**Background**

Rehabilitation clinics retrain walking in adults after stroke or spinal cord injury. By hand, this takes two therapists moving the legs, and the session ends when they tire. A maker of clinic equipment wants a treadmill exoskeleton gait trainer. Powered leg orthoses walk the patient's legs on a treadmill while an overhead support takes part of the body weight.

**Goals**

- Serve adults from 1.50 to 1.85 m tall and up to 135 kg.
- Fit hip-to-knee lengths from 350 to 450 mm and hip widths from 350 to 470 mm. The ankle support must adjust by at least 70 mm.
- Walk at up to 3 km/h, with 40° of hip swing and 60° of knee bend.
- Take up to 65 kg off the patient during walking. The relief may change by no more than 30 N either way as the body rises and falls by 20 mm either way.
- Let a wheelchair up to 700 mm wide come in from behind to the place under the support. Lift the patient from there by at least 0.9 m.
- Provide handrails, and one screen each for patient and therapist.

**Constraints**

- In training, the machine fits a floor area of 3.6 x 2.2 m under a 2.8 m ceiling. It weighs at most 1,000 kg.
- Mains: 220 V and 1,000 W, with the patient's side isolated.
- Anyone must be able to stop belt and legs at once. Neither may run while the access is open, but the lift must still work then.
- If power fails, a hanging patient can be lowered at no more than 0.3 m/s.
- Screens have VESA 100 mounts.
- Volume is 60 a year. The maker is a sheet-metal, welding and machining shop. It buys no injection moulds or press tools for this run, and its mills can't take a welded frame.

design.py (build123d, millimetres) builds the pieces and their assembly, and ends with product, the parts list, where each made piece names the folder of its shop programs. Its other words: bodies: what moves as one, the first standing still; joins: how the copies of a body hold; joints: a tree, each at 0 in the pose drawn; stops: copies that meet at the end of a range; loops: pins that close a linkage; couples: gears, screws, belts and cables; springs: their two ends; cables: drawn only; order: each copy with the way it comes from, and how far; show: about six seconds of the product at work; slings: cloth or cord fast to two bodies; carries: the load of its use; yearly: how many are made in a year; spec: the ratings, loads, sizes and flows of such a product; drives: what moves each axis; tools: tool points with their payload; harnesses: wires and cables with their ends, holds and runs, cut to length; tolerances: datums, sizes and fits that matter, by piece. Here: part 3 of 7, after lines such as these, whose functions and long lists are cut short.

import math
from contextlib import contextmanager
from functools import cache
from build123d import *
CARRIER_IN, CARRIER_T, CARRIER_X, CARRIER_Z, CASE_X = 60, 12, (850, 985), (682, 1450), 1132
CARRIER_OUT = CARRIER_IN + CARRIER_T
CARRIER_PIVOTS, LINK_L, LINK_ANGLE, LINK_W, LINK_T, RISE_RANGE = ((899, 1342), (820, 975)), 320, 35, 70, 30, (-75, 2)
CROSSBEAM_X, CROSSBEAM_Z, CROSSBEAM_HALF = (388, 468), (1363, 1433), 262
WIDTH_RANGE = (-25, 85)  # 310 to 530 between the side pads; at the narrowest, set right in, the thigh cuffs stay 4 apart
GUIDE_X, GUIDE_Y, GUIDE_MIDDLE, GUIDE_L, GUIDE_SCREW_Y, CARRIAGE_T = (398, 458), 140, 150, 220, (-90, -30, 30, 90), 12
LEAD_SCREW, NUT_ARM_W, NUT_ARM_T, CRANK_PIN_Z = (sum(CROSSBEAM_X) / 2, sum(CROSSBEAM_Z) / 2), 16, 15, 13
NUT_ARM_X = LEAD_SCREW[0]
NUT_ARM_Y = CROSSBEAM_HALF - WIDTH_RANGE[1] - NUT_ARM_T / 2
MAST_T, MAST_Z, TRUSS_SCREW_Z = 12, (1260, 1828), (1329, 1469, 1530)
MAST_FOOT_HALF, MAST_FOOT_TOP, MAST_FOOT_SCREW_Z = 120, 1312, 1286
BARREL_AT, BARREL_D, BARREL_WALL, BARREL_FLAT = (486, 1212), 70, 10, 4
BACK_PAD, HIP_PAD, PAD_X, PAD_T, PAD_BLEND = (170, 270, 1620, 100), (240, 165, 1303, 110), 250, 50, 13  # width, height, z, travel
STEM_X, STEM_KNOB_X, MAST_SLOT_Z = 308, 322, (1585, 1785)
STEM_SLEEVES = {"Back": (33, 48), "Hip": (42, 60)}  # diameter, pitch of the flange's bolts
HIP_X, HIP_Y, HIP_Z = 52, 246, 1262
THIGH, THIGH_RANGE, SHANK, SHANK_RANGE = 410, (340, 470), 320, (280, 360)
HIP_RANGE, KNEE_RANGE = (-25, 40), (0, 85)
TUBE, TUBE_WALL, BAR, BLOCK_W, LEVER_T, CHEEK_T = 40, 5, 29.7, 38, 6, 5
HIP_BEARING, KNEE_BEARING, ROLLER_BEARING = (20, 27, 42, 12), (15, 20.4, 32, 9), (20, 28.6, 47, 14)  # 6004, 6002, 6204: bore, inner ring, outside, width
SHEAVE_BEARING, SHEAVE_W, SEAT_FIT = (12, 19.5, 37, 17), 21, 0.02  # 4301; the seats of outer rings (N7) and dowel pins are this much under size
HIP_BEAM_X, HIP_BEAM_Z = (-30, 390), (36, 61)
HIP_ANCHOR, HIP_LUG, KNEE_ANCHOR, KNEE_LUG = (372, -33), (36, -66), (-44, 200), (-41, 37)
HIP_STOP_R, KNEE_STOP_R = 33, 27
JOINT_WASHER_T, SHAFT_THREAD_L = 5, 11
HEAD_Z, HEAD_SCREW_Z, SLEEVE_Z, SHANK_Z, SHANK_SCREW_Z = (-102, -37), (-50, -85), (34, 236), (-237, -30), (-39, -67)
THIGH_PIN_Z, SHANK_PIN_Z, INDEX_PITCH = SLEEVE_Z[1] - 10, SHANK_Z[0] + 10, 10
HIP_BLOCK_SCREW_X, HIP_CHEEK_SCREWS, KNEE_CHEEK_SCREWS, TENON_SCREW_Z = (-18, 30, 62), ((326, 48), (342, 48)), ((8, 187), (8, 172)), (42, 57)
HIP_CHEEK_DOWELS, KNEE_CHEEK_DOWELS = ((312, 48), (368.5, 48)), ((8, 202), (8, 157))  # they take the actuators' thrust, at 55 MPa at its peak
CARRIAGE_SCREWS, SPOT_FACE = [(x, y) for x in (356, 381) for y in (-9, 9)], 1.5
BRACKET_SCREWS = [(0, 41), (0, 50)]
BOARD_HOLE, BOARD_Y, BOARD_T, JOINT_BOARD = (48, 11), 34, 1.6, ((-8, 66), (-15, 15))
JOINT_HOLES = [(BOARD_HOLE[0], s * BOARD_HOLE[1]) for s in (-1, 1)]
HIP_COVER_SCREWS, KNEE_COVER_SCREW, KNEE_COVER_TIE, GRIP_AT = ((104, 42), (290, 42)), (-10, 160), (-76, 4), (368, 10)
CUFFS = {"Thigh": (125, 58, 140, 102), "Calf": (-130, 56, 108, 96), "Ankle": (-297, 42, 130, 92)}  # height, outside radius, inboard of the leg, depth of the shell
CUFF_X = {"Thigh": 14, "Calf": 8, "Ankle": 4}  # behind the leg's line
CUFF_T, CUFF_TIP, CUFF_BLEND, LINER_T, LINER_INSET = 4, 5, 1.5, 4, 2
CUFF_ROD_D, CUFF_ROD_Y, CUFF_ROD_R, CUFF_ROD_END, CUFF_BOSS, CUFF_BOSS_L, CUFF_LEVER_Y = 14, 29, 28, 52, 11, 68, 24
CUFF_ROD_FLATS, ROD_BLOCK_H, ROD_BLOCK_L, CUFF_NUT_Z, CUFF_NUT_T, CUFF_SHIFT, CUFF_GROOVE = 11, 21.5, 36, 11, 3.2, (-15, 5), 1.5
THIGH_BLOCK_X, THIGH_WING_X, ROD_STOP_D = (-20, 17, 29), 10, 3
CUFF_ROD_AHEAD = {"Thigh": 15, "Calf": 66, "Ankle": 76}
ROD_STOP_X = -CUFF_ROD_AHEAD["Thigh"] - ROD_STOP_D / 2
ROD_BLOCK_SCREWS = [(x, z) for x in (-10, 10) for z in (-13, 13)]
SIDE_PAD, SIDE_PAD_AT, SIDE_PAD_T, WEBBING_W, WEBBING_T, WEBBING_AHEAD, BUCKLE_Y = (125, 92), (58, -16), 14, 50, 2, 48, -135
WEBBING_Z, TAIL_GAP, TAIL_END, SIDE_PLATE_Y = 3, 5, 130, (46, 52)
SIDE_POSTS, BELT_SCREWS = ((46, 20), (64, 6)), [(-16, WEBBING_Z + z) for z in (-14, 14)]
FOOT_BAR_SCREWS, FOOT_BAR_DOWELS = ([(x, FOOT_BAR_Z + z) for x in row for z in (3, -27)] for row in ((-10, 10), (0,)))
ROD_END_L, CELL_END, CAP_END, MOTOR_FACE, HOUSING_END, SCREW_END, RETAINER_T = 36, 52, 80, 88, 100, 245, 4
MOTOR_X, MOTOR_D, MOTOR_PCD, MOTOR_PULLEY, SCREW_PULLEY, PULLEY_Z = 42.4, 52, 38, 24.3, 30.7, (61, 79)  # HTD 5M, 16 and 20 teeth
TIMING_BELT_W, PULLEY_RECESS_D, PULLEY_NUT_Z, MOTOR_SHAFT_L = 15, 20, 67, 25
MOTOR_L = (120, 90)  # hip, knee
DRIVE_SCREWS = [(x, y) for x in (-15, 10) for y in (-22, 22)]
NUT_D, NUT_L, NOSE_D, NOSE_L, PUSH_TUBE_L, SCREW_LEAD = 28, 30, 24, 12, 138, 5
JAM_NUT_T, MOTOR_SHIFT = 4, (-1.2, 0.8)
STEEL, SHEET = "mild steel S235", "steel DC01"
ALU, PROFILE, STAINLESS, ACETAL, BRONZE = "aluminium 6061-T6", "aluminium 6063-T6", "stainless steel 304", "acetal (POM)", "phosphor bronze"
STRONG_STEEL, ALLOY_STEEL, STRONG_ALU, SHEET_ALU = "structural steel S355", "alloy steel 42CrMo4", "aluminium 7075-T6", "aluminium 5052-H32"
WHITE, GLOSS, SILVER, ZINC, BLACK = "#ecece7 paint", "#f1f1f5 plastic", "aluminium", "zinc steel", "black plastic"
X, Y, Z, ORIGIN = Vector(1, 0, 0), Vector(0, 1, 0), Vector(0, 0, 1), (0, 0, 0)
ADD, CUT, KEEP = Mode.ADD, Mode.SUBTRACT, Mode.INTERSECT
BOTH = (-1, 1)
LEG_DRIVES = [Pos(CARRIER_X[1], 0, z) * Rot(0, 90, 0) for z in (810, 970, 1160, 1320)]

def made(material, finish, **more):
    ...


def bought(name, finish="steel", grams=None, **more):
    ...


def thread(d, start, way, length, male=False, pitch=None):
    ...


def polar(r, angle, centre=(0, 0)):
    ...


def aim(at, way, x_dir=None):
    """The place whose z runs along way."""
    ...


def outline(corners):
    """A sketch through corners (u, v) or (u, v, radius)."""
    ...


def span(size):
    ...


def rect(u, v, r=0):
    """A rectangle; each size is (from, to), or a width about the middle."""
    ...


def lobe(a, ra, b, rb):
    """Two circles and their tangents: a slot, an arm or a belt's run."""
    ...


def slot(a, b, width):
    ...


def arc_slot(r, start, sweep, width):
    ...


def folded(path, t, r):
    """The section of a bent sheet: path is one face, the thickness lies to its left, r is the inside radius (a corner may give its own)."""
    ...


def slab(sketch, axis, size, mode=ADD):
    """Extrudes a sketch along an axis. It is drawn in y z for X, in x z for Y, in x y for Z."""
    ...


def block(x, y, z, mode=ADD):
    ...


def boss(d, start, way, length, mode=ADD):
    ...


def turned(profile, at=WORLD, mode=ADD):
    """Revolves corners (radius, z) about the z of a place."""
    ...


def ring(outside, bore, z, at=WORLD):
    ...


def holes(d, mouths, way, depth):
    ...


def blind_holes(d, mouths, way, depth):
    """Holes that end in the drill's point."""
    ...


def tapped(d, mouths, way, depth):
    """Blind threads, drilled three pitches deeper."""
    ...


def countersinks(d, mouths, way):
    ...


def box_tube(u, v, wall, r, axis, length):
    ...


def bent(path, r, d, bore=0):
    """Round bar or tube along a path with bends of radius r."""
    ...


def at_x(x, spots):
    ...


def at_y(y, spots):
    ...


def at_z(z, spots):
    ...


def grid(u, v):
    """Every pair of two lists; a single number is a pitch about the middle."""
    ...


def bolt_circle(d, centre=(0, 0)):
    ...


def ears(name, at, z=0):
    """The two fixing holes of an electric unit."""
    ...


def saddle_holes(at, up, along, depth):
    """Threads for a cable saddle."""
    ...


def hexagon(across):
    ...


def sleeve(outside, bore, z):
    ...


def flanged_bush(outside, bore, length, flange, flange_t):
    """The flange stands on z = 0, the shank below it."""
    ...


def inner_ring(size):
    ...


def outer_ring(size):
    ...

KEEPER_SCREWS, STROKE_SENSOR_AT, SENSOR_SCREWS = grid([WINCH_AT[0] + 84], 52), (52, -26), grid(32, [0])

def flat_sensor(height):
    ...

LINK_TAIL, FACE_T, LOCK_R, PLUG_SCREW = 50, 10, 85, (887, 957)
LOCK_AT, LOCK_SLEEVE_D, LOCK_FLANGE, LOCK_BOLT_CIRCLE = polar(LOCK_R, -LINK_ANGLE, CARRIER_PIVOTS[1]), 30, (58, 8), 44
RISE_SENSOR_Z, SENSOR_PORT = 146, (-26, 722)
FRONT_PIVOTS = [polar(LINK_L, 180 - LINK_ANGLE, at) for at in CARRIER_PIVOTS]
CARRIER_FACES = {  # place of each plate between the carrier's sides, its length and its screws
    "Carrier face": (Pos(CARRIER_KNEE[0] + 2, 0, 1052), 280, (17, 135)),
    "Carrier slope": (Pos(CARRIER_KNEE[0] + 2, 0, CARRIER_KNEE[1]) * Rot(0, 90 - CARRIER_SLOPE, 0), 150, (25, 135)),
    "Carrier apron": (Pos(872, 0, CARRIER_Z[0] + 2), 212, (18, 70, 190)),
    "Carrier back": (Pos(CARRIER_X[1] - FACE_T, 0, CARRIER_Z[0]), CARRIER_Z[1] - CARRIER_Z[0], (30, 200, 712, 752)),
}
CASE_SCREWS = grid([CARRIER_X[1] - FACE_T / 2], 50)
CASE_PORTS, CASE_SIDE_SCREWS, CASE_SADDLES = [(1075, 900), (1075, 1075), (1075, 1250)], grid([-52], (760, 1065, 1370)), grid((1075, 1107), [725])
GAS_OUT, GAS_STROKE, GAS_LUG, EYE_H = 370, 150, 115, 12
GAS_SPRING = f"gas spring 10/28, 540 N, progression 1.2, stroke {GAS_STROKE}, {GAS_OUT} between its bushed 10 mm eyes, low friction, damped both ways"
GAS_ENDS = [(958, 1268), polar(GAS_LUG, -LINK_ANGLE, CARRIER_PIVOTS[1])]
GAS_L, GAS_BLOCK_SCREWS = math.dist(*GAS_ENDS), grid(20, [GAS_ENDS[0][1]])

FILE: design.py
@made("steel C45", ZINC)
def make_lock_sleeve():
    """Carries the rise lock to within 2 of the link. A patient let down on the locked frame gives 4.1 kN there: 70 MPa in the sleeve, 1.8 kN in a screw."""
    with BuildPart() as p:
        add(flanged_bush(LOCK_SLEEVE_D - 0.04, 20, CARRIER_OUT - LINK_W / 2 - 2, *LOCK_FLANGE))
        holes(6.6, at_z(0, bolt_circle(LOCK_BOLT_CIRCLE)), Z, LOCK_FLANGE[1])
    return p.part


@bought("optical distance sensor 30 to 250 mm, side-looking, 24 V, CANopen", BLACK, 40)
def make_rise_sensor():
    """Looks up at the lower link's tail, and so tells the controller the height of the legs."""
    return flat_sensor(20)


def carrier_plate(name, slots=None, notch=None):
    _, length, heights = CARRIER_FACES[name]
    block((0, FACE_T), 2 * CARRIER_IN, (0, length))
    if notch:
        slab(rect(LINK_W + 6, notch, 3), X, (0, FACE_T), CUT)
    for s in BOTH:
        if slots:
            slab(rect((s * 43, s * 55), slots, 2), X, (0, FACE_T), CUT)
        tapped(5, at_y(s * CARRIER_IN, grid([FACE_T / 2], heights)), -Y * s, 10)


@made(ALU, "#dfe0dd paint")
def make_carrier_face():
    with BuildPart() as p:
        carrier_plate("Carrier face", (176, 272), (228, 290))  # the notch takes the link at its lowest
    return p.part


@made(ALU, "#dfe0dd paint")
def make_carrier_slope():
    with BuildPart() as p:
        carrier_plate("Carrier slope", (36, 112), (-10, 56))
    return p.part


@made(ALU, "#dfe0dd paint")
def make_carrier_apron():
    with BuildPart() as p:
        carrier_plate("Carrier apron")
        tapped(4, [(FACE_T, y, RISE_SENSOR_Z) for y, _ in SENSOR_SCREWS], -X, 6)
    return p.part


@made(ALU, "#dfe0dd paint")
def make_carrier_back():
    at, length, _ = CARRIER_FACES["Carrier back"]
    with BuildPart() as p:
        carrier_plate("Carrier back")
        holes(4, [ear for place in LEG_DRIVES for ear in ears("Servo drive", at.inverse() * place)], -X, FACE_T)
        holes(5, [(FACE_T, y, z - CARRIER_Z[0]) for y, z in CASE_SIDE_SCREWS], -X, FACE_T)
        holes(13, [(FACE_T, SENSOR_PORT[0], SENSOR_PORT[1] - CARRIER_Z[0])], -X, FACE_T)
        mouths = [(FACE_T, y, z - CARRIER_Z[0]) for y, z in GAS_BLOCK_SCREWS]
        holes(9, mouths, -X, FACE_T)
        countersinks(18, mouths, -X)
        tapped(5, [(FACE_T / 2, y, 0) for _, y in CASE_SCREWS], Z, 10)
        tapped(5, [(FACE_T / 2, y, length) for _, y in CASE_SCREWS], -Z, 10)
    return p.part


@made(SHEET, "#f1f1f5 paint")
def make_case_wrap():
    (low, high), lip = CARRIER_Z, CARRIER_X[1] - 16
    with BuildPart() as p:
        slab(folded([(lip, high), (CASE_X, high), (CASE_X, low), (lip, low)], 1.5, 25), Y, 2 * CARRIER_OUT)
        holes(5.5, at_z(low - 2, CASE_SCREWS), Z, high - low + 4)
        for z in (*range(740, 800, 15), *range(1330, 1390, 15)):  # vents
            slab(slot((-40, z), (40, z), 5), X, (CASE_X, CASE_X + 2), CUT)
    return p.part


def case_side(inset):
    (low, high), front, back = CARRIER_Z, CARRIER_X[1], CASE_X - inset
    return outline([(front, low + inset), (back, low + inset, 25), (back, high - inset, 25), (front, high - inset)])


@made(SHEET, "#f1f1f5 paint")
def make_case_left_side():
    with BuildPart() as p:
        slab(folded([(CARRIER_X[1], -42), (CARRIER_X[1], -CARRIER_OUT), (CASE_X, -CARRIER_OUT)], 2, 2), Z, CARRIER_Z)
        slab(case_side(0.3), Y, 2 * CARRIER_OUT, KEEP)
        holes(32, at_y(-CARRIER_OUT, CASE_PORTS), Y, 2)
        for at in at_y(-CARRIER_OUT, CASE_SADDLES):
            saddle_holes(at, -Y, Z, 2)
        holes(5.5, at_x(CARRIER_X[1], CASE_SIDE_SCREWS), X, 2)
    return p.part


@made(SHEET, "#f1f1f5 paint")
def make_case_right_side():
    with BuildPart() as p:
        slab(case_side(0), Y, 2)
    return p.part


def tapped_bar(d, length):
    with BuildPart() as p:
        boss(d, (0, -length / 2, 0), Y, length)
        for s in BOTH:
            tapped(8, [(0, s * length / 2, 0)], -Y * s, 20)
    return p.part


@made(STAINLESS, "stainless steel")
def make_rise_stop():
    return tapped_bar(20, 2 * CARRIER_IN)


@made(ALLOY_STEEL, "chrome")
def make_link_pin():
    return tapped_bar(16, 2 * CARRIER_OUT)


@bought("washer DIN 9021 8.4 x 24", "stainless steel", 6)
def make_pin_washer():
    return sleeve(24, 8.4, (0, 2))


def link_bar(tail):
    block((-LINK_L - 18, tail + 16), LINK_W, LINK_T)
    holes(20, at_y(-LINK_W / 2, [(0, 0), (-LINK_L, 0)]), Y, LINK_W)


@made(ALU, WHITE)
def make_link():
    with BuildPart() as p:
        link_bar(LINK_TAIL)
    return p.part


@made(ALU, WHITE)
def make_lower_link():
    """The gas springs push its tail down, and the rise lock enters it."""
    with BuildPart() as p:
        link_bar(GAS_LUG)
        blind_holes(12.3, [(LOCK_R, LINK_W / 2, 0)], -Y, 14)
        for s in BOTH:
            tapped(8, [(GAS_LUG, s * LINK_W / 2, 0)], -Y * s, 15)
    return p.part


@made(ALU, SILVER)
def make_gas_spring_block():
    (x, z), back = GAS_ENDS[0], CARRIER_X[1] - FACE_T
    with BuildPart() as p:
        block((back - 30, back), LINK_W, (z - 15, z + 15))
        holes(8, at_x(back, GAS_BLOCK_SCREWS), -X, 30)
        for s in BOTH:
            tapped(8, [(x, s * LINK_W / 2, z)], -Y * s, 15)
    return p.part


def gas_spring_eye(x):
    boss(20, (x, 0, 0.2 - EYE_H / 2), Z, EYE_H - 0.4)
    holes(10.05, [(x, 0, -EYE_H / 2)], Z, EYE_H)


@bought(GAS_SPRING, "#9a5a22 paint", 300)
def make_gas_spring_tube():
    """The pair's lever follows that of the legs' weight: with the trim cord they carry its 460 N to within 30 N at any height that a patient stands at."""
    with BuildPart() as p:
        boss(10, ORIGIN, X, 22)
        boss(28, X * 21, X, GAS_STROKE + 26)
        holes(10.1, [X * 27], X, GAS_STROKE + 20)
        gas_spring_eye(0)
    return p.part


@bought(GAS_SPRING, "chrome", 130)
def make_gas_spring_rod():
    with BuildPart() as p:
        boss(10, X * GAS_L, -X, GAS_OUT - GAS_STROKE - 28)
        gas_spring_eye(GAS_L)
    return p.part


def shoulder_screw(shoulder, thread_l, head):
    with BuildPart() as p:
        turned([(0, -thread_l), (4, -thread_l), (4, 0), (4.98, 0), (4.98, shoulder), (8, shoulder), (8, shoulder + head), (0, shoulder + head)])
        slab(hexagon(5), Z, (shoulder + head - 3, shoulder + head), CUT)
    return p.part


@bought("shoulder screw ISO 7379 10 x 12, M8", grams=22, threads=[thread(8, ORIGIN, -Z, 13, True)])
def make_shoulder_screw():
    return shoulder_screw(EYE_H, 13, 7)


@made(ACETAL, "#d8d4c6 plastic")
def make_link_bush():
    return flanged_bush(20.06, 16.1, 25, 30, CARRIER_IN - LINK_W / 2 - 0.3)


# ---------------------------------------------------------------- Pelvis frame

BEAM_PORTS = grid((CROSSBEAM_X[0] + 7, CROSSBEAM_X[1] - 7), (CROSSBEAM_Z[0] + 7, CROSSBEAM_Z[1] - 7))
MAST_SCREWS = grid(90, (CROSSBEAM_Z[0] + 24, CROSSBEAM_Z[1] - 24))
GUIDE = "profile rail guide HGH15CA, 220 long"
GUIDE_HOLES, GUIDE_H = grid(26, 26), 28
WIDTH_SCREW = "trapezoidal lead screw Tr12x2, machined and cross-drilled end, bronze nut with a hexagon and an M18x1.5 nose"
CARRIAGE_Z = HIP_Z + HIP_BEAM_Z[1]
ROPE_CLAMP, BARREL_SADDLE = (CROSSBEAM_X[1] + MAST_T, -36, 1790), (BARREL_AT[0], 0, BARREL_AT[1] - BARREL_D / 2 + BARREL_FLAT)
BARREL_SCREWS = [polar((BARREL_D - BARREL_WALL) / 2, 90 + 120 * k, BARREL_AT) for k in range(3)]
STAY_ENDS, STAY_Z, STAY_EYE_H = ((536, CARRIER_OUT), (CROSSBEAM_X[1], CROSSBEAM_HALF - 22)), 1413, 30  # on the truss, and behind the crossbeam


@made(PROFILE, WHITE)
def make_crossbeam():
    x0, x1, z0, z1 = CROSSBEAM_X[0] + 8, CROSSBEAM_X[1] - 12, CROSSBEAM_Z[0] + 6, CROSSBEAM_Z[1] - 6
    with BuildPart() as p:
        slab(rect(CROSSBEAM_X, CROSSBEAM_Z, 4), Y, 2 * CROSSBEAM_HALF)
        slab(outline([(x0 + 10, z0), (x1 - 10, z0), (x1, z0 + 10), (x1, z1 - 10), (x1 - 10, z1), (x0 + 10, z1), (x0, z1 - 10), (x0, z0 + 10)]), Y, 2 * CROSSBEAM_HALF, CUT)
        holes(8, at_x(CROSSBEAM_X[1], MAST_SCREWS), -X, 12)
        for s in BOTH:
            slab(rect((NUT_ARM_X - 12, NUT_ARM_X + 12), (s * (NUT_ARM_Y + WIDTH_RANGE[0] - NUT_ARM_T / 2), s * 280), 3.5), Z, (CROSSBEAM_Z[0], z0), CUT)
            tapped(4, at_z(CROSSBEAM_Z[0], grid(GUIDE_X, [s * (GUIDE_MIDDLE + y) for y in GUIDE_SCREW_Y])), Z, 8)
            tapped(5, at_y(s * CROSSBEAM_HALF, BEAM_PORTS), -Y * s, 12)
            holes(6, [(STAY_ENDS[1][0], s * STAY_ENDS[1][1], STAY_Z)], -X, 12)
    return p.part


@made(ALU, SILVER)
def make_beam_end():
    with BuildPart() as p:
        slab(rect(CROSSBEAM_X, CROSSBEAM_Z, 4), Y, 8)
        holes(5.5, at_y(-4, BEAM_PORTS), Y, 8)
        holes(8, at_y(-4, [LEAD_SCREW]), Y, 8)
    return p.part


@bought(GUIDE, "blackened steel", 320)
def make_width_rail():
    with BuildPart() as p:
        block(15, GUIDE_L, (-15, 0))
        for s in BOTH:
            block((s * 6, s * 8), GUIDE_L, (-11.5, -8), CUT)
        holes(4.5, at_z(0, grid([0], GUIDE_SCREW_Y)), -Z, 15)
        holes(7.5, at_z(-15, grid([0], GUIDE_SCREW_Y)), Z, 5.3)
    return p.part


@bought(GUIDE, grams=180, threads=[thread(4, m, Z, 5) for m in at_z(-GUIDE_H, GUIDE_HOLES)])
def make_width_block():
    with BuildPart() as p:
        block(34, 61.4, (-GUIDE_H, -4.3))
        block(15.1, 62, (-15.05, 0), CUT)
        for s in BOTH:
            block((s * 6.05, s * 9), 61.4, (-11.47, -8.03))
        holes(4, at_z(-GUIDE_H, GUIDE_HOLES), Z, 5)
    return p.part


@made(ALU, SILVER)
def make_carriage_plate():
    """Its two blocks take the hip's torque as a couple. Drawn for the right leg; turned over, it serves the left."""
    low = -CARRIAGE_T / 2
    with BuildPart() as p:
        slab(rect((GUIDE_X[0] - 20, GUIDE_X[1] + 20), (GUIDE_Y - 22, HIP_Y + TUBE / 2 + 2), 5), Z, CARRIAGE_T)
        holes(4.5, [(rail + x, GUIDE_Y + y, low) for rail in GUIDE_X for x, y in GUIDE_HOLES], Z, CARRIAGE_T)
        holes(8.5, [(NUT_ARM_X, NUT_ARM_Y, low)], Z, CARRIAGE_T)
        holes(8, [(HIP_X + x, HIP_Y + y, low) for x, y in CARRIAGE_SCREWS], Z, CARRIAGE_T)  # screwed from below, so that the crank passes 13 over a clear face
    return p.part


@made(ALU, SILVER)
def make_nut_arm():
    (x, z), foot = LEAD_SCREW, CARRIAGE_Z + CARRIAGE_T
    half = [(NUT_ARM_W / 2, foot, 0), (NUT_ARM_W / 2, z - 15, 3.2), (16, z - 15, 4), (16, z + 15, 6)]
    with BuildPart() as p:
        slab(outline([(x + s * u, v, r) for s in (1, -1) for u, v, r in half[::s]]), Y, NUT_ARM_T)
        holes(18, [(x, -NUT_ARM_T / 2, z)], Y, NUT_ARM_T)
        tapped(8, [(x, 0, foot)], Z, 16)
    return p.part


@bought(WIDTH_SCREW, grams=120)
def make_width_screw():
    """Its shoulder at the beam's end is the origin."""
    with BuildPart() as p:
        boss(12, ORIGIN, -Z, 135)
        boss(7.95, ORIGIN, Z, 24)
        holes(3, [(0, -4, CRANK_PIN_Z)], Y, 8)
    return p.part


@bought(WIDTH_SCREW, "bronze", 32, threads=[thread(18, Z * -NUT_ARM_T / 2, Z, NUT_ARM_T, True, 1.5)])
def make_width_nut():
    with BuildPart() as p:
        boss(18, Z * -NUT_ARM_T / 2, Z, NUT_ARM_T)
        slab(hexagon(22), Z, (-NUT_ARM_T / 2 - 5, -NUT_ARM_T / 2))
        holes(12.1, [Z * NUT_ARM_T / 2], -Z, NUT_ARM_T + 5)
    return p.part


@bought("balanced crank with two handles, 8 mm bore, cross-drilled", BLACK, 70)
def make_width_crank():
    with BuildPart() as p:
        boss(18, Z * 8.6, Z, 15.4)
        slab(slot((-42, 0), (42, 0), 11), Z, (17, 24))
        for s in BOTH:
            turned([(0, 24), (5, 24), (8, 32), (8, 48, 5), (0, 48)], Pos(s * 42, 0, 0))
        holes(8, [ORIGIN], Z, 24)
        holes(3, [(0, -9, CRANK_PIN_Z)], Y, 18)
    return p.part


@bought("spring pin ISO 8752 3x18", grams=0.6, material="spring steel")
def make_crank_pin():
    return sleeve(3.06, 1.8, 18)


@made(ALU, SILVER)
def make_mast():
    """Its wide foot under the crossbeam is the bracket of the hip cushion, and lies in a notch of each truss."""
    (low, high), x = MAST_Z, (CROSSBEAM_X[1], CROSSBEAM_X[1] + MAST_T)
    half = [(MAST_FOOT_HALF, low, 6), (MAST_FOOT_HALF, MAST_FOOT_TOP, 6), (CARRIER_IN, MAST_FOOT_TOP, 0), (CARRIER_IN, 1548, 2), (48, 1548, 2), (48, high, 4)]
    with BuildPart() as p:
        slab(outline(half + [(-y, z, r) for y, z, r in half[::-1]]), X, x)
        slab(rect(76, (CROSSBEAM_Z[1] + 2, 1528), 3), X, x, CUT)
        slab(slot(*grid([0], MAST_SLOT_Z), 9), X, x, CUT)
        holes(8.5, at_x(x[0], MAST_SCREWS + grid(STEM_SLEEVES["Hip"][1], [HIP_PAD[2]])), X, MAST_T)
        holes(7, at_x(x[0], grid(CARRIER_IN + CARRIER_OUT, [MAST_FOOT_SCREW_Z])), X, MAST_T)
        holes(8, [ROPE_CLAMP], -X, MAST_T)
        for s in BOTH:
            tapped(6, at_y(s * CARRIER_IN, grid([sum(x) / 2], TRUSS_SCREW_Z)), -Y * s, 16)
    return p.part


@made(ALU, SILVER)
def make_truss():
    (ux, uz), (lx, lz), back = *FRONT_PIVOTS, CROSSBEAM_X[1]
    front, (z0, z1), cheek = back - 6, CROSSBEAM_Z, BARREL_AT[0] - BARREL_D / 2 - 2
    with BuildPart() as p:
        corners = [(front, 1548, 3), (front, z1 + 3), (back + 0.5, z1 + 3), (back + 0.5, z0 - 18), (front, z0 - 18)]
        corners += [(front, MAST_FOOT_TOP + 0.5), (back + MAST_T, MAST_FOOT_TOP + 0.5), (back + MAST_T, MAST_Z[0] - 0.5), (cheek, MAST_Z[0] - 0.5, 12)]
        corners += [(cheek, BARREL_AT[1] - 24, 36), (lx, lz - 34, 22), (lx + 34, lz, 22)]
        slab(outline(corners + [(525, 1290, 30), (525, 1395, 20), (562, 1418, 20), (ux + 40, uz + 22, 20)]), Y, CARRIER_T)
        slab(outline([(496, 1528, 8), (496, 1432, 8), (548, 1436, 8), (ux - 14, 1528, 8)]), Y, CARRIER_T, CUT)
        holes(16, at_y(-6, FRONT_PIVOTS), Y, CARRIER_T)
        holes(5, [(STAY_ENDS[0][0], -6, STAY_Z)], Y, CARRIER_T)
        holes(6.6, at_y(-6, grid([back + MAST_T / 2], TRUSS_SCREW_Z)), Y, CARRIER_T)
        holes(5.5, at_y(-6, BARREL_SCREWS), Y, CARRIER_T)
        tapped(6, [(back + MAST_T, 0, MAST_FOOT_SCREW_Z)], X, 16)
    return p.part


@made(ALU, "#cfc8b4 paint")
def make_truss_barrel():
    """Ties the feet of the trusses together ahead of the lower link. A flat underneath takes the saddle of the right leg's conduit."""
    x, _, flat = BARREL_SADDLE
    with BuildPart() as p:
        ring(BARREL_D, BARREL_D - 2 * BARREL_WALL, 2 * CARRIER_IN, aim(at_y(0, [BARREL_AT])[0], Y))
        block((x - BARREL_D / 2, x + BARREL_D / 2), 16, (flat - BARREL_FLAT, flat), CUT)
        saddle_holes(BARREL_SADDLE, -Z, Y, BARREL_WALL + 2)
        for s in BOTH:
            tapped(5, at_y(s * CARRIER_IN, BARREL_SCREWS), -Y * s, 10)
    return p.part


@bought("tie rod 6 mm with an M5 ball stud and a raised eye, adjustable from 165 to 185", "stainless steel", 65, threads=[thread(5, (*STAY_ENDS[0], 0), -Y, 10, True)])
def make_beam_stay():
    """Braces an end of the crossbeam to its truss. Drawn for the right side; turned over, it serves the left."""
    stud, eye = map(Vector, at_z(0, STAY_ENDS))
    along = eye + X * (STAY_EYE_H - 5) - stud - Y * 5
    with BuildPart() as p:
        boss(5, stud, -Y, 10)
        boss(11, stud, Y, 10)
        boss(6, stud + Y * 5, along, along.length)
        boss(12, eye, X, STAY_EYE_H)
        holes(6.4, [eye], X, STAY_EYE_H)
    return p.part


@bought("rope clamp 4 mm with a flared mouth and M8 stud", "stainless steel", 90, threads=[thread(8, ORIGIN, -X, 11, True)])
def make_rope_clamp():
    with BuildPart() as p:
        boss(8, (-11, 0, 0), X, 12)
        slab(rect((0, 24), (-34, 10), 5), Z, 30)
        for z in span(16):
            boss(11, (12, -44, z), Y, 12)
        turned([(0, -15), (2.1, -15), (2.1, 15, 8), (11, 15), (11, 16), (0, 16)], Pos(12, -22, 0), CUT)
    return p.part


def stem_sleeve(name):
    (d, pitch), length = STEM_SLEEVES[name], CROSSBEAM_X[1] - STEM_X
    with BuildPart() as p:
        turned([(10.1, 0), (pitch / 2 + 9, 0), (pitch / 2 + 9, 6), (d / 2, 6), (d / 2, length - 1), (d / 2 - 1, length), (10.1, length)])
        holes(8.5, at_z(0, grid(pitch, [0]) if name == "Back" else grid([0], pitch)), Z, 6)
        holes(6, [(0, d / 2, CROSSBEAM_X[1] - STEM_KNOB_X)], -Y, d / 2 - 8)
    return p.part


@made(ALU, SILVER)
def make_back_sleeve():
    return stem_sleeve("Back")


@made(ALU, SILVER)
def make_hip_sleeve():
    return stem_sleeve("Hip")


def stem(travel):
    """The wing screw's tip runs in its groove: key, stop and clamp."""
    knob = STEM_KNOB_X - PAD_X
    with BuildPart() as p:
        boss(20, ORIGIN, X, 160)
        slab(slot((knob - travel / 2 + 0.25, 0), (knob + travel / 2 - 0.25, 0), 6.5), Y, (7, 10), CUT)
        tapped(8, [ORIGIN], X, 16)
    return p.part


@made(STAINLESS, "stainless steel")
def make_back_stem():
    return stem(BACK_PAD[3])


@made(STAINLESS, "stainless steel")
def make_hip_stem():
    return stem(HIP_PAD[3])


def pad_plate(pad):
    with BuildPart() as p:
        slab(rect(pad[0] - 2, pad[1] - 2, 27), Z, (0, 8))
        holes(8.5, [ORIGIN], Z, 8)
        countersinks(18, [(0, 0, 8)], -Z)
    return p.part


def pad_form(pad, inset, floor, thick=PAD_T):
    with BuildPart() as p:
        slab(rect(pad[0] - 2 * inset, pad[1] - 2 * inset, 28 - inset), Z, (floor, thick - inset))
        fillet(p.faces().sort_by(Axis.Z)[-1].edges(), PAD_BLEND - inset)
    return p.part


def pad_cover(pad, thick=PAD_T):
    with BuildPart() as p:
        add(pad_form(pad, 0, 0, thick))
        add(pad_form(pad, 1, 0, thick), mode=CUT)
    return p.part


@made(ALU, SILVER)
def make_back_plate():
    return pad_plate(BACK_PAD)


@made(ALU, SILVER)
def make_hip_plate():
    return pad_plate(HIP_PAD)


@made("foam", "grey foam")
def make_back_foam():
    return pad_form(BACK_PAD, 1, 8)


@made("foam", "grey foam")
def make_hip_foam():
    return pad_form(HIP_PAD, 1, 8)


@made("leather", "#77797c leather")
def make_back_upholstery():
    return pad_cover(BACK_PAD)


@made("leather", "#77797c leather")
def make_hip_upholstery():
    return pad_cover(HIP_PAD)


def belt_half(s, ending):
    """From the clamp on a side plate to the buckle."""
    y = s * (HIP_Y - SIDE_PLATE_Y[1])
    with BuildPart() as p:
        slab(folded([(BELT_SCREWS[0][0] + 10, y), (-WEBBING_AHEAD, y), *ending][::s], WEBBING_T, 20), Z, (WEBBING_Z - WEBBING_W / 2, WEBBING_Z + WEBBING_W / 2))
        holes(5.5, at_y(y, BELT_SCREWS), -Y * s, WEBBING_T)
    return p.part


@made("fabric", "black fabric")
def make_pelvis_belt():
    """It doubles back round the buckle's bar; the tail gives the 170 that the widest setting takes."""
    x, fold = -WEBBING_AHEAD, BUCKLE_Y + 4
    return belt_half(1, [(x, fold, 2), (x - TAIL_GAP, fold, 2), (x - TAIL_GAP, TAIL_END)])


@made("fabric", "black fabric")
def make_buckle_strap():
    return belt_half(-1, [(-WEBBING_AHEAD, BUCKLE_Y - 2)])


@bought("cam buckle for 50 mm webbing", BLACK, 30, material=ACETAL)
def make_belt_buckle():
    with BuildPart() as p:
        slab(rect(40, 66, 8), X, (-10, 4))
        block((0.2, WEBBING_T - 0.2), 40, WEBBING_W + 1, CUT)
        block((0.2 - TAIL_GAP - WEBBING_T, -0.2 - TAIL_GAP), (0, 20), WEBBING_W + 1, CUT)
        block((-10, 4), (0, 8), WEBBING_W + 1, CUT)
    return p.part


# ---------------------------------------------------------------- Screw actuators of hip and knee

BALL_SCREW = "ball screw 16x5, machined end, nut with M24x1.5 nose and wipers"
HIP_MOTOR, KNEE_MOTOR = "brushless servo motor 52 mm 48 V 400 W 1.27 Nm with encoder", "brushless servo motor 52 mm 48 V 200 W 0.64 Nm, 1.9 Nm peak, up to 6000 rpm, with encoder"
MOTOR_HOLES = [(MOTOR_X, s * MOTOR_PCD / 2) for s in BOTH] + [(MOTOR_X + MOTOR_PCD / 2, 0)]
MOTOR_FLANGE = at_z(MOTOR_FACE, [polar(MOTOR_PCD / 2, 90 * k) for k in range(4)])
MOTOR_THREADS = [thread(4, m, Z, 8) for m in MOTOR_FLANGE]
SCREW_THREADS = [thread(8, (0, 0, PULLEY_NUT_Z - 5.5), Z, 6.5, True)]
NOSE_THREADS = [thread(NOSE_D, ORIGIN, Z, NOSE_L, True, 1.5)]
DRIVE_OUTLINE = [(-21, -27, 6), (69, -27, 20), (69, 27, 20), (-21, 27, 6)]


@bought("rod end SI8T/K, M8 female", grams=30, threads=[thread(8, (0, 0, ROD_END_L), -Z, 16)])
def make_rod_end():
    with BuildPart() as p:
        boss(24, (0, -4.5, 0), Y, 9)
        turned([(0, 10), (4.4, 10), (6.25, 15), (6.25, 29), (8, 31), (8, ROD_END_L), (4, ROD_END_L), (4, 20), (0, 20)])
        holes(16, [(0, -6, 0)], Y, 12)
    return p.part


@bought("rod end SI8T/K, M8 female", grams=8)
def make_rod_end_ball():
    with BuildPart() as p:
        turned([(4.05, -6), (6, -6), (8, -4.5), (8, 4.5), (6, 6), (4.05, 6)], aim(ORIGIN, Y))
    return p.part


@made(BRONZE, "bronze")
def make_pin_spacer():
    """It clamps the ball. Its rim stands 0.1 off the rod end's eye, so that the screw's torque can't roll the actuator."""
    length = TUBE / 2 - 6
    with BuildPart() as p:
        turned([(4.1, 0), (8.2, 0), (8.2, -1.4), (10, -1.4), (10, length - 1), (9, length), (4.1, length)])
    return p.part


@bought("in-line load cell 5 kN, 350 ohm bridge, M8 studs", "stainless steel", 60, threads=[thread(8, (0, 0, ROD_END_L + JAM_NUT_T), -Z, 16, True), thread(8, (0, 0, CELL_END), Z, 8, True)])
def make_load_cell():
    with BuildPart() as p:
        boss(8, (0, 0, ROD_END_L - 12), Z, CELL_END - ROD_END_L + 20)
        boss(26, (0, 0, CELL_END), -Z, CELL_END - ROD_END_L - JAM_NUT_T)
    return p.part


@made(ALU, SILVER)
def make_pulley_cap():
    with BuildPart() as p:
        slab(outline(DRIVE_OUTLINE), Z, (CELL_END, CAP_END))
        slab(lobe((0, 0), 18.5, (MOTOR_X, 0), 16.5), Z, (CELL_END + 8, CAP_END), CUT)
        holes(8, [(0, 0, CELL_END)], Z, 8)
        tapped(4, at_z(CAP_END, DRIVE_SCREWS), -Z, 14)
    return p.part

@made(ALU, SILVER)
def make_drive_housing():
    """The motor's pilot and screws lie in slots: it is drawn outward to tension the belt."""
    with BuildPart() as p:
        slab(outline(DRIVE_OUTLINE), Z, (CAP_END, HOUSING_END))
        block((15, 70), 60, (MOTOR_FACE, HOUSING_END), CUT)
        holes(26, [(0, 0, HOUSING_END)], -Z, 16)  # seat of the 7000 pair
        holes(20, [(0, 0, CAP_END)], Z, 4)
        holes(4.5, at_z(CAP_END, DRIVE_SCREWS), Z, 20)
        for spots, width, top in (([(MOTOR_X, 0)], 22.1, MOTOR_FACE), (MOTOR_HOLES, 4.5, MOTOR_FACE), (MOTOR_HOLES, 8, CAP_END + 4.2)):
            for x, y in spots:
                slab(slot(*[(x + shift, y) for shift in MOTOR_SHIFT], width), Z, (CAP_END, top), CUT)
        countersinks(27, [(0, 0, HOUSING_END)], -Z)
    return p.part


@made(STAINLESS, "stainless steel")
def make_bearing_retainer():
    with BuildPart() as p:
        slab(rect((-21, 15), 54, 5), Z, (HOUSING_END, HOUSING_END + RETAINER_T))
        holes(21, [(0, 0, HOUSING_END)], Z, RETAINER_T)
        holes(4.5, at_z(HOUSING_END, DRIVE_SCREWS), Z, RETAINER_T)
    return p.part


@bought("angular contact bearing pair 7000 DB 2RS, 10x26x16", grams=12)
def make_screw_bearing_inner():
    return sleeve(15, 10, (HOUSING_END - 16, HOUSING_END))


@bought("angular contact bearing pair 7000 DB 2RS, 10x26x16", grams=26)
def make_screw_bearing_outer():
    return sleeve(26, 15, (HOUSING_END - 16, HOUSING_END))


def ball_screw():
    low = PULLEY_NUT_Z
    with BuildPart() as p:
        turned([(0, low - 5.5), (4, low - 5.5), (4, low + 1), (5, low + 1), (5, HOUSING_END), (7, HOUSING_END), (7, HOUSING_END + 4), (8, HOUSING_END + 4), (8, SCREW_END - 1), (7, SCREW_END), (0, SCREW_END)])
        block((4.3, 6), 10, PULLEY_Z, CUT)
    return p.part


def ball_nut():
    """The shoulder at its nose is the origin."""
    with BuildPart() as p:
        ring(NUT_D, 16.1, (-NUT_L, 0))
        ring(NOSE_D, 16.1, (0, NOSE_L))
    return p.part


def leg_motor(length):
    with BuildPart() as p:
        end = MOTOR_FACE + length
        turned([(4.1, MOTOR_FACE - 2), (10.98, MOTOR_FACE - 2), (10.98, MOTOR_FACE), (MOTOR_D / 2, MOTOR_FACE), (MOTOR_D / 2, end - 14), (22, end - 14), (22, end, 2), (0, end), (0, end - 8), (4.1, end - 8), (4.1, end - 23), (12.5, end - 23), (12.5, MOTOR_FACE + 13), (4.1, MOTOR_FACE + 13)])
        slab(rect(16, (20, MOTOR_D / 2 + 11), 2), Z, (end - 32, end - 16))
        slab(Pos(0, MOTOR_D / 2 + 6) * rect(13.3, 7.3), Z, (end - 32, end - 30), CUT)  # its socket
        holes(4, MOTOR_FLANGE, Z, 8)
    return p.part


def leg_rotor(length):
    with BuildPart() as p:
        boss(8, (0, 0, MOTOR_FACE - MOTOR_SHAFT_L), Z, MOTOR_SHAFT_L + length - 8)
        boss(24, (0, 0, MOTOR_FACE + 14), Z, length - 38)
        block((3, 5), 8, PULLEY_Z, CUT)
    return p.part


@bought(BALL_SCREW, grams=240, threads=SCREW_THREADS)
def make_hip_screw():
    return ball_screw()


@bought(BALL_SCREW, grams=110, threads=NOSE_THREADS)
def make_hip_nut():
    return ball_nut()


@bought(BALL_SCREW, grams=240, threads=SCREW_THREADS)
def make_knee_screw():
    return ball_screw()


@bought(BALL_SCREW, grams=110, threads=NOSE_THREADS)
def make_knee_nut():
    return ball_nut()


@bought(HIP_MOTOR, "black paint", 900, threads=MOTOR_THREADS)
def make_hip_motor():
    return leg_motor(MOTOR_L[0])


@bought(HIP_MOTOR, grams=300)
def make_hip_rotor():
    return leg_rotor(MOTOR_L[0])


@bought(KNEE_MOTOR, "black paint", 620, threads=MOTOR_THREADS)
def make_knee_motor():
    return leg_motor(MOTOR_L[1])


@bought(KNEE_MOTOR, grams=200)
def make_knee_rotor():
    return leg_rotor(MOTOR_L[1])


def toothed_pulley(d, bore, flat, flange_z, hub=0):
    """Each pulley has one flange, on opposite sides, so that the belt slides on."""
    with BuildPart() as p:
        ring(d, bore, PULLEY_Z)  # pulleys and belt are drawn without their teeth
        ring(d + 4, bore, (flange_z, flange_z + 1))
        block((flat, bore / 2 + 1), bore, PULLEY_Z)
        if hub:
            ring(14, bore, (PULLEY_Z[1], PULLEY_Z[1] + hub))
    return p.part


@bought("timing pulley HTD 5M 16 teeth, 8 mm D bore, for 15 mm width", SILVER, 21)
def make_motor_pulley():
    return toothed_pulley(MOTOR_PULLEY, 8.04, 3, PULLEY_Z[1] - 1)


@bought("timing pulley HTD 5M 20 teeth, 10 mm D bore, counterbored 20 x 6, for 15 mm width", SILVER, 30)
def make_screw_pulley():
    """Its nut lies in the counterbore, which takes a 13 mm socket."""
    with BuildPart() as p:
        add(toothed_pulley(SCREW_PULLEY, 10, 4.3, PULLEY_Z[0], 5))
        holes(PULLEY_RECESS_D, [Z * PULLEY_Z[0]], Z, PULLEY_NUT_Z - PULLEY_Z[0])
    return p.part


@bought(f"timing belt HTD 175-5M-{TIMING_BELT_W}", "black rubber", 10, material="rubber")
def make_timing_belt():
    width = [sum(PULLEY_Z) / 2 + z for z in span(TIMING_BELT_W)]
    with BuildPart() as p:
        slab(lobe((0, 0), SCREW_PULLEY / 2 + 1.7, (MOTOR_X, 0), MOTOR_PULLEY / 2 + 1.7), Z, width)
        slab(lobe((0, 0), SCREW_PULLEY / 2, (MOTOR_X, 0), MOTOR_PULLEY / 2), Z, width, CUT)
    return p.part


@made(STRONG_ALU, SILVER, threads=[thread(NOSE_D, ORIGIN, Z, 15, pitch=1.5), thread(8, (0, 0, PUSH_TUBE_L + 3), Z, 11, True)])
def make_push_tube():
    end = PUSH_TUBE_L
    with BuildPart() as p:
        turned([(0, 0), (15, 0), (15, end - 12), (8, end), (3.1, end), (3.1, end + 3), (4, end + 3), (4, end + 13), (3, end + 14), (0, end + 14)])
        blind_holes(22.5, [ORIGIN], Z, 110)
        holes(NOSE_D, [ORIGIN], Z, 15)
    return p.part


@made(STRONG_ALU, SILVER, threads=[thread(NOSE_D, (0, 0, -10), Z, 20, pitch=1.5)])
def make_trunnion_block():
    with BuildPart() as p:
        slab(rect(31, TUBE - 0.6, 4), Z, 20)
        holes(NOSE_D, [(0, 0, -10)], Z, 20)
        for s in BOTH:
            holes(8, [(0, s * TUBE / 2, 0)], -Y * s, 10)
    return p.part


@bought("low-head shoulder screw 10 x 6.5, M8, hardened and ground", grams=14, threads=[thread(8, ORIGIN, -Z, 7, True)])
def make_trunnion_screw():
    return shoulder_screw(6.5, 7, 4)


@bought("PTFE-lined steel bush ISO 3547 10 x 12 x 6", "bronze", 1.5)
def make_trunnion_bush():
    return sleeve(12.04, 10, LEVER_T)


# ---------------------------------------------------------------- Hip and knee joints


def bearing_seats(size):
    """A seat from each face of a joint block, with a shoulder between them."""
    for s in BOTH:
        r = (size[2] - SEAT_FIT) / 2
        turned([(0, 0), (r + 0.5, 0), (r, 0.5), (r, size[3]), (0, size[3])], aim((0, s * BLOCK_W / 2, 0), -Y * s), CUT)
    holes(size[2] - 5, [(0, -BLOCK_W / 2, 0)], Y, BLOCK_W)


def joint_shaft(d):
    """Its head carries the angle sensor's magnet; nut and washer clamp levers, shims and inner rings against it, and its shoulder stays 1 short of the washer."""
    grip, r = TUBE / 2 + LEVER_T, d / 2
    tip = -grip - 2 - SHAFT_THREAD_L
    with BuildPart() as p:
        turned([(0, tip), (5, tip), (6, tip + 1), (6, -grip - 2), (4.8, -grip - 2), (4.8, 1 - grip), (r - 0.5, 1 - grip), (r, 1.5 - grip), (r, grip), (r + 3, grip), (r + 3, grip + 4.5), (r + 2.5, grip + 5), (0, grip + 5)])
        holes(6.1, [(0, 0, grip + 5)], -Z, 3)
    return p.part


@made(STAINLESS, "stainless steel")
def make_hip_shaft():
    return joint_shaft(HIP_BEARING[0])


@made(STAINLESS, "stainless steel")
def make_knee_shaft():
    return joint_shaft(KNEE_BEARING[0])


@bought("hardened washer DIN 6340 13 x 35 x 5", "blackened steel", 32)
def make_joint_washer():
    """Spans the lever's bore: the nut's 15 kN press on the hip lever with 23 MPa."""
    return sleeve(35, 13, (0, JOINT_WASHER_T))


@bought("MAGNET 6x3")
def make_sensor_magnet():
    """Magnetised across its diameter."""
    with BuildPart() as p:
        boss(6, ORIGIN, Z, 3)
    return p.part


@bought("BEARING 6004")
def make_hip_bearing_inner():
    return inner_ring(HIP_BEARING)


@bought("BEARING 6004")
def make_hip_bearing_outer():
    return outer_ring(HIP_BEARING)


@bought("BEARING 6002")
def make_knee_bearing_inner():
    return inner_ring(KNEE_BEARING)


@bought("BEARING 6002")
def make_knee_bearing_outer():
    return outer_ring(KNEE_BEARING)


@made(STAINLESS, "stainless steel")
def make_hip_spacer():
    return sleeve(26, 20.5, BLOCK_W - 2 * HIP_BEARING[3])


@made(STAINLESS, "stainless steel")
def make_knee_spacer():
    return sleeve(20, 15.5, BLOCK_W - 2 * KNEE_BEARING[3])


@bought("shim ring DIN 988 20x26x1", grams=2)
def make_hip_shim():
    return sleeve(26, 20.1, (0, 1))


@bought("shim ring DIN 988 15x20x1", grams=1)
def make_knee_shim():
    return sleeve(20, 15.1, (0, 1))


@bought("hardened dowel pin ISO 8734 8 m6 x 50", grams=20)
def make_stop_pin():
    with BuildPart() as p:
        boss(8.015, ORIGIN, Z, 50)
    return p.part


@bought("hardened dowel pin ISO 8734 6 m6 x 10", grams=2.2)
def make_dowel():
    with BuildPart() as p:
        boss(6.012, ORIGIN, Z, 10)
        chamfer(p.edges().filter_by(GeomType.CIRCLE), 0.4)
    return p.part


@made("FR4", "green plastic")
def make_joint_board():
    """Angle sensor over the origin, and the load cell's amplifier."""
    with BuildPart() as p:
        block(*JOINT_BOARD, (0, BOARD_T))
        holes(3.2, at_z(0, JOINT_HOLES), Z, BOARD_T)
    return p.part


@bought("spacer 6 x 3.2 x 15, nylon", "white plastic", 0.4, material="PA6")
def make_hip_board_spacer():
    return sleeve(6, 3.2, (0, BOARD_Y - BLOCK_W / 2))


@bought("spacer 6 x 3.2 x 14, nylon", "white plastic", 0.4, material="PA6")
def make_knee_board_spacer():
    return sleeve(6, 3.2, (0, BOARD_Y - TUBE / 2))


@made(ALU, SILVER)
def make_hip_beam():
    with BuildPart() as p:
        block(HIP_BEAM_X, TUBE, HIP_BEAM_Z)
        mouths = at_z(HIP_BEAM_Z[1], grid(HIP_BLOCK_SCREW_X, [0]))
        holes(9, mouths, -Z, 25)
        countersinks(18, mouths, -Z)
        holes(8.5, at_z(HIP_BEAM_Z[0], CARRIAGE_SCREWS), Z, 25)
        holes(14, at_z(HIP_BEAM_Z[0], CARRIAGE_SCREWS), Z, SPOT_FACE)
        holes(6, at_y(-TUBE / 2, HIP_CHEEK_SCREWS), Y, TUBE)
        holes(8 - SEAT_FIT, at_y(-TUBE / 2, HIP_CHEEK_DOWELS), Y, TUBE)
        holes(4.5, at_y(-TUBE / 2, HIP_COVER_SCREWS), Y, TUBE)
        tapped(4, at_x(HIP_BEAM_X[1], BRACKET_SCREWS), -X, 10)
    return p.part


@made(STAINLESS, "stainless steel")
def make_conduit_bracket():
    x = HIP_BEAM_X[1]
    with BuildPart() as p:
        slab(folded([(x, 55), (x, -92), (x + 27, -119)], 2, 2), Y, 20)
        holes(4.5, at_x(x, BRACKET_SCREWS), X, 2)
    return p.part


@made(ALU, SILVER)
def make_hip_block():
    top = HIP_BEAM_Z[0]
    with BuildPart() as p:
        slab(outline([(-28, top), (-28, -28, 27), (20, -28, 20), (58, -16, 8), (75, 10, 8), (75, top)]), Y, BLOCK_W)
        bearing_seats(HIP_BEARING)
        holes(8 - SEAT_FIT, [(HIP_STOP_R, -BLOCK_W / 2, 0)], Y, BLOCK_W)
        tapped(8, at_z(top, grid(HIP_BLOCK_SCREW_X, [0])), -Z, 12)
        holes(6, at_y(-BLOCK_W / 2, SIDE_POSTS), Y, BLOCK_W)
        for s in BOTH:
            tapped(3, at_y(s * BLOCK_W / 2, grid([BOARD_HOLE[0]], 2 * BOARD_HOLE[1])), -Y * s, 10)
    return p.part


@made(STRONG_STEEL, ZINC)
def make_hip_cheek():
    (x, z), front = HIP_ANCHOR, HIP_CHEEK_DOWELS[0][0] - 11
    with BuildPart() as p:
        slab(outline([(front, 59, 4), (front, 37, 4), (x - 30, 30, 10), (x - 13, z - 14, 10), (x + 14, z - 14, 10), (x + 14, 59, 4)]), Y, CHEEK_T)
        holes(6.6, at_y(-CHEEK_T / 2, HIP_CHEEK_SCREWS), Y, CHEEK_T)
        holes(8 + SEAT_FIT, at_y(-CHEEK_T / 2, [HIP_ANCHOR, *HIP_CHEEK_DOWELS]), Y, CHEEK_T)
        holes(8.2, at_y(-CHEEK_T / 2, [GRIP_AT]), Y, CHEEK_T)
    return p.part


@made(STAINLESS, "stainless steel")
def make_cheek_spacer():
    """Tapped through; the grip screws into it."""
    return sleeve(16, 8, TUBE)


@bought("cylindrical handle 22 x 55 on a shank, M8 stud", BLACK, 45, threads=[thread(8, ORIGIN, -Z, 15, True)])
def make_hip_grip():
    with BuildPart() as p:
        turned([(0, -15), (4, -15), (4, 0), (6, 0), (6, 30), (12, 30), (10, 88, 6), (0, 88)])
    return p.part


@made(ALU, SILVER)
def make_hip_lever():
    """The notch in its rim runs over the stop pin."""
    with BuildPart() as p:
        boss(2 * HIP_STOP_R + 4, (0, -LEVER_T / 2, 0), Y, LEVER_T)
        slab(outline([(-20, 0), (-20, HEAD_Z[0], 4), (20, HEAD_Z[0], 4), (HIP_LUG[0] + 18, HIP_LUG[1] - 4, 12), (14, 0)]), Y, LEVER_T)
        slab(arc_slot(HIP_STOP_R, HIP_RANGE[0], HIP_RANGE[1] - HIP_RANGE[0], 8.6), Y, LEVER_T, CUT)
        holes(HIP_BEARING[0], [(0, -LEVER_T / 2, 0)], Y, LEVER_T)
        holes(8.2, at_y(-LEVER_T / 2, [HIP_LUG, *grid([0], HEAD_SCREW_Z)]), Y, LEVER_T)
    return p.part


@made(ALU, SILVER)
def make_knee_block():
    top = SLEEVE_Z[0]
    with BuildPart() as p:
        half = [(21, -21, 20), (21, 13, 10), (14.95, 24, 10), (14.95, top)]
        slab(outline(half + [(-c[0], *c[1:]) for c in half[::-1]]), Y, BLOCK_W)
        block(29.9, 14, (top, top + 30))
        bearing_seats(KNEE_BEARING)
        holes(8 - SEAT_FIT, [(0, -BLOCK_W / 2, KNEE_STOP_R)], Y, BLOCK_W)
        holes(8, at_x(15, grid([0], TENON_SCREW_Z)), -X, 30)
    return p.part


@made(ALU, SILVER)
def make_knee_lever():
    with BuildPart() as p:
        boss(2 * KNEE_STOP_R + 4, (0, -LEVER_T / 2, 0), Y, LEVER_T)
        slab(rect(TUBE, (SHANK_SCREW_Z[1] - 10, 0), 4), Y, LEVER_T)
        slab(lobe((0, 0), 17, KNEE_LUG, 11), Y, LEVER_T)
        slab(arc_slot(KNEE_STOP_R, 90 - KNEE_RANGE[1], KNEE_RANGE[1], 8.6), Y, LEVER_T, CUT)
        holes(KNEE_BEARING[0], [(0, -LEVER_T / 2, 0)], Y, LEVER_T)
        holes(12, at_y(-LEVER_T / 2, [KNEE_LUG]), Y, LEVER_T)
        holes(8.2, at_y(-LEVER_T / 2, grid([0], SHANK_SCREW_Z)), Y, LEVER_T)
    return p.part


@made(ALU, SILVER)
def make_knee_cheek():
    (x, z), foot = KNEE_ANCHOR, KNEE_CHEEK_DOWELS[1][1] - 9
    with BuildPart() as p:
        slab(outline([(x - 25, z + 11, 3), (x - 25, z - 20, 3), (x - 17, z - 20, 3), (x - 17, z + 1, 2), (x - 11, z + 1, 2), (x - 11, z - 11, 9), (-2, z - 32, 6), (-2, foot, 5), (17, foot, 5), (17, z + 11, 5)]), Y, CHEEK_T)
        holes(5.3, at_y(-CHEEK_T / 2, KNEE_CHEEK_SCREWS), Y, CHEEK_T)
        holes(6 + SEAT_FIT, at_y(-CHEEK_T / 2, KNEE_CHEEK_DOWELS), Y, CHEEK_T)
        holes(8 + SEAT_FIT, at_y(-CHEEK_T / 2, [KNEE_ANCHOR]), Y, CHEEK_T)
    return p.part


# ---------------------------------------------------------------- Telescopic thigh and shank


def cross_holes(d, spots):
    holes(d, at_y(-TUBE / 2, spots), Y, TUBE)


def rod_block_holes(z, half, depth):
    """Both side faces take a rod block, so that one piece serves both legs."""
    for s in BOTH:
        holes(5, [(x, s * half, z + dz) for x, dz in ROD_BLOCK_SCREWS], -Y * s, depth)


def index_track(low, high, side):
    """Cuts the groove whose ends meet the stop screw, and gives the heights of the plunger's holes."""
    slab(slot((0, low + 0.25), (0, high - 0.25), 6.5), X, (side * (BAR / 2 - 3.5), side * BAR / 2), CUT)
    return list(range(low, high + 1, INDEX_PITCH))


@made(ALU, SILVER)
def make_thigh_head():
    with BuildPart() as p:
        box_tube(TUBE, TUBE, TUBE_WALL, 2, Z, HEAD_Z)
        cross_holes(8.2, grid([0], HEAD_SCREW_Z))
    return p.part


@made(ALU, SILVER)
def make_thigh_bar():
    """Its forked end passes the knee block's tenon at the shortest setting. The index holes are behind; the length is read on a row of dots on either side."""
    end = SLEEVE_Z[0] + 1 - THIGH_RANGE[0]
    with BuildPart() as p:
        block(BAR, BAR, (end, HEAD_Z[1] - 2))
        slab(rect(14.6, (end - 10, end + 34), 4.5), X, BAR, CUT)
        cross_holes(8, grid([0], HEAD_SCREW_Z))
        steps = grid([0], index_track(THIGH_PIN_Z - THIGH_RANGE[1], THIGH_PIN_Z - THIGH_RANGE[0], -1))
        holes(6.1, at_x(BAR / 2, steps), -X, 7)
        for s in BOTH:
            blind_holes(5.5, at_y(s * BAR / 2, steps), -Y * s, 2)
    return p.part


@made(ALU, SILVER)
def make_thigh_sleeve():
    with BuildPart() as p:
        box_tube(TUBE, TUBE, TUBE_WALL, 2, Z, SLEEVE_Z)
        holes(6.1, [(TUBE / 2, 0, THIGH_PIN_Z)], -X, TUBE_WALL)
        cross_holes(5, KNEE_CHEEK_SCREWS)
        cross_holes(6 - SEAT_FIT, KNEE_CHEEK_DOWELS)
        cross_holes(4, [KNEE_COVER_SCREW, (0, CUFFS["Thigh"][0])])
        cross_holes(3, grid(2 * BOARD_HOLE[1], [BOARD_HOLE[0]]))
        rod_block_holes(CUFFS["Thigh"][0], TUBE / 2, TUBE_WALL)
        holes(6.6, [(-TUBE / 2, 0, THIGH_PIN_Z)], X, TUBE_WALL)
        holes(6.6, [(0, -TUBE / 2, THIGH_PIN_Z)], Y, TUBE_WALL)
        holes(8.2, at_x(TUBE / 2, grid([0], TENON_SCREW_Z)), -X, TUBE_WALL)
    return p.part


@made(ALU, SILVER)
def make_shank_sleeve():
    with BuildPart() as p:
        box_tube(TUBE, TUBE, TUBE_WALL, 2, Z, SHANK_Z)
        cross_holes(6.1, [(0, SHANK_PIN_Z)])
        cross_holes(8.2, grid([0], SHANK_SCREW_Z))
        cross_holes(5, FOOT_BAR_SCREWS)
        cross_holes(6 - SEAT_FIT, FOOT_BAR_DOWELS)
        rod_block_holes(CUFFS["Calf"][0], TUBE / 2, TUBE_WALL)
        holes(6.6, [(TUBE / 2, 0, SHANK_PIN_Z)], -X, TUBE_WALL)
    return p.part


@made(ALU, SILVER)
def make_shank_plug():
    with BuildPart() as p:
        block(BAR, BAR, (SHANK_SCREW_Z[1] - 9, SHANK_Z[1]))
        cross_holes(8, grid([0], SHANK_SCREW_Z))
    return p.part


@made(ALU, SILVER)
def make_shank_bar():
    with BuildPart() as p:
        block(BAR, BAR, (-SHANK - 15, -118))
        cross_holes(6.1, grid([0], index_track(SHANK_PIN_Z - SHANK + SHANK_RANGE[0], SHANK_PIN_Z - SHANK + SHANK_RANGE[1], 1)))
        rod_block_holes(CUFFS["Ankle"][0], BAR / 2, BAR)
    return p.part


@made(ALU, SILVER)
def make_plunger_collar():
    """The stop screw stands opposite the plunger on the thigh, and beside it on the shank."""
    with BuildPart() as p:
        slab(rect(58, 58, 7), Z, 20)
        slab(rect(TUBE + 0.4, TUBE + 0.4, 2.6), Z, 20, CUT)
        holes(12, [(0, 29, 0)], -Y, 10)
        holes(6, [(29, 0, 0)], -X, 10)
        holes(6, [(0, -29, 0)], Y, 10)
    return p.part


@bought("set screw M6x16 with a flat brass pad", "blackened steel", 2.5, threads=[thread(6, ORIGIN, Z, 16, True)])
def make_thrust_screw():
    """Clamps the thigh's bar against its sleeve once the length is set. Its pad is the origin."""
    with BuildPart() as p:
        boss(6, ORIGIN, Z, 16)
        slab(hexagon(3), Z, (13, 16), CUT)
    return p.part


# ---------------------------------------------------------------- Cuffs and foot straps


def rod_section(play=0):
    """Round with two flats, which keep the cuff from swinging."""
    with BuildSketch(mode=Mode.PRIVATE) as sketch:
        Circle(CUFF_ROD_D / 2 + play)
        Rectangle(2 * CUFF_ROD_D, CUFF_ROD_FLATS + play, mode=KEEP)
    return sketch.sketch


def rod_block(plan, wing_x):
    """Stands on the leg's outer face; the wing screw comes down on the rod."""
    top = ROD_BLOCK_H
    slab(plan, Z, (0, top))
    slab(Pos(0, CUFF_ROD_Y - TUBE / 2) * Rot(0, 0, 90) * rod_section(0.1), X, 2 * ROD_BLOCK_L, CUT)
    holes(6, [(wing_x, 0, top)], -Z, 12)
    holes(5.5, at_z(top, ROD_BLOCK_SCREWS), -Z, top)
    holes(9.5, at_z(top, ROD_BLOCK_SCREWS), -Z, top - 15.5)


@made(ALU, SILVER)
def make_rod_block():
    with BuildPart() as p:
        rod_block(rect(ROD_BLOCK_L, TUBE, 6), 0)
    return p.part


@made(ALU, SILVER)
def make_thigh_rod_block():
    """The knee's actuator lies just ahead, so the guide has a tail that reaches back through the cover, and a pin across its front stops the rod."""
    front, back, tail = THIGH_BLOCK_X
    half = [(front, TUBE / 2, 6), (back, TUBE / 2, 5), (back, 9.5, 4.5), (tail, 9.5, 2)]
    with BuildPart() as p:
        rod_block(outline([(x, -y, r) for x, y, r in half] + half[::-1]), THIGH_WING_X)
        holes(ROD_STOP_D, [(ROD_STOP_X, 0, 0)], Z, ROD_BLOCK_H)
    return p.part


@bought("spring pin ISO 8752 3x20", grams=0.7, material="spring steel")
def make_rod_stop():
    return sleeve(ROD_STOP_D + 0.06, 1.8, (0, 20))


def cuff_rod_path(cuff):
    _, r, inboard, _ = CUFFS[cuff]
    back = CUFF_X[cuff] + r + CUFF_BOSS
    return [(-CUFF_ROD_AHEAD[cuff], 0, 0), (back, 0, 0), (back, -rod_outboard(cuff) - inboard - CUFF_ROD_END, 0)]


def rod_outboard(cuff):
    return CUFF_ROD_Y - (TUBE - BAR) / 2 * (cuff == "Ankle")


def cuff_rod(cuff):
    """The hip's whole rated torque on the thigh cuff bends it with 340 MPa, inside the bend. The tip of the shell's lever runs in a groove, which both flats have, so that one rod serves both legs."""
    path = cuff_rod_path(cuff)
    x, y = path[-1][0], path[-1][1] + CUFF_ROD_END - CUFF_LEVER_Y
    with BuildPart() as p:
        bent(path, CUFF_ROD_R, CUFF_ROD_D)
        block(500, 500, CUFF_ROD_FLATS, KEEP)
        for s in BOTH:
            slab(slot((x, y - CUFF_SHIFT[0] - 0.25), (x, y - CUFF_SHIFT[1] + 0.25), 6.5), Z, (s * (CUFF_ROD_FLATS / 2 - CUFF_GROOVE), s * CUFF_ROD_D / 2), CUT)
    return p.part


def cuff_outline(cuff, inset=0):
    """The shell from the side: deepest at the back, round toward its tips."""
    _, r, _, high = CUFFS[cuff]
    with BuildSketch(mode=Mode.PRIVATE) as sketch:
        with Locations((r, 0)):
            Ellipse(r + CUFF_TIP - inset, high / 2 - inset)
    return sketch.sketch
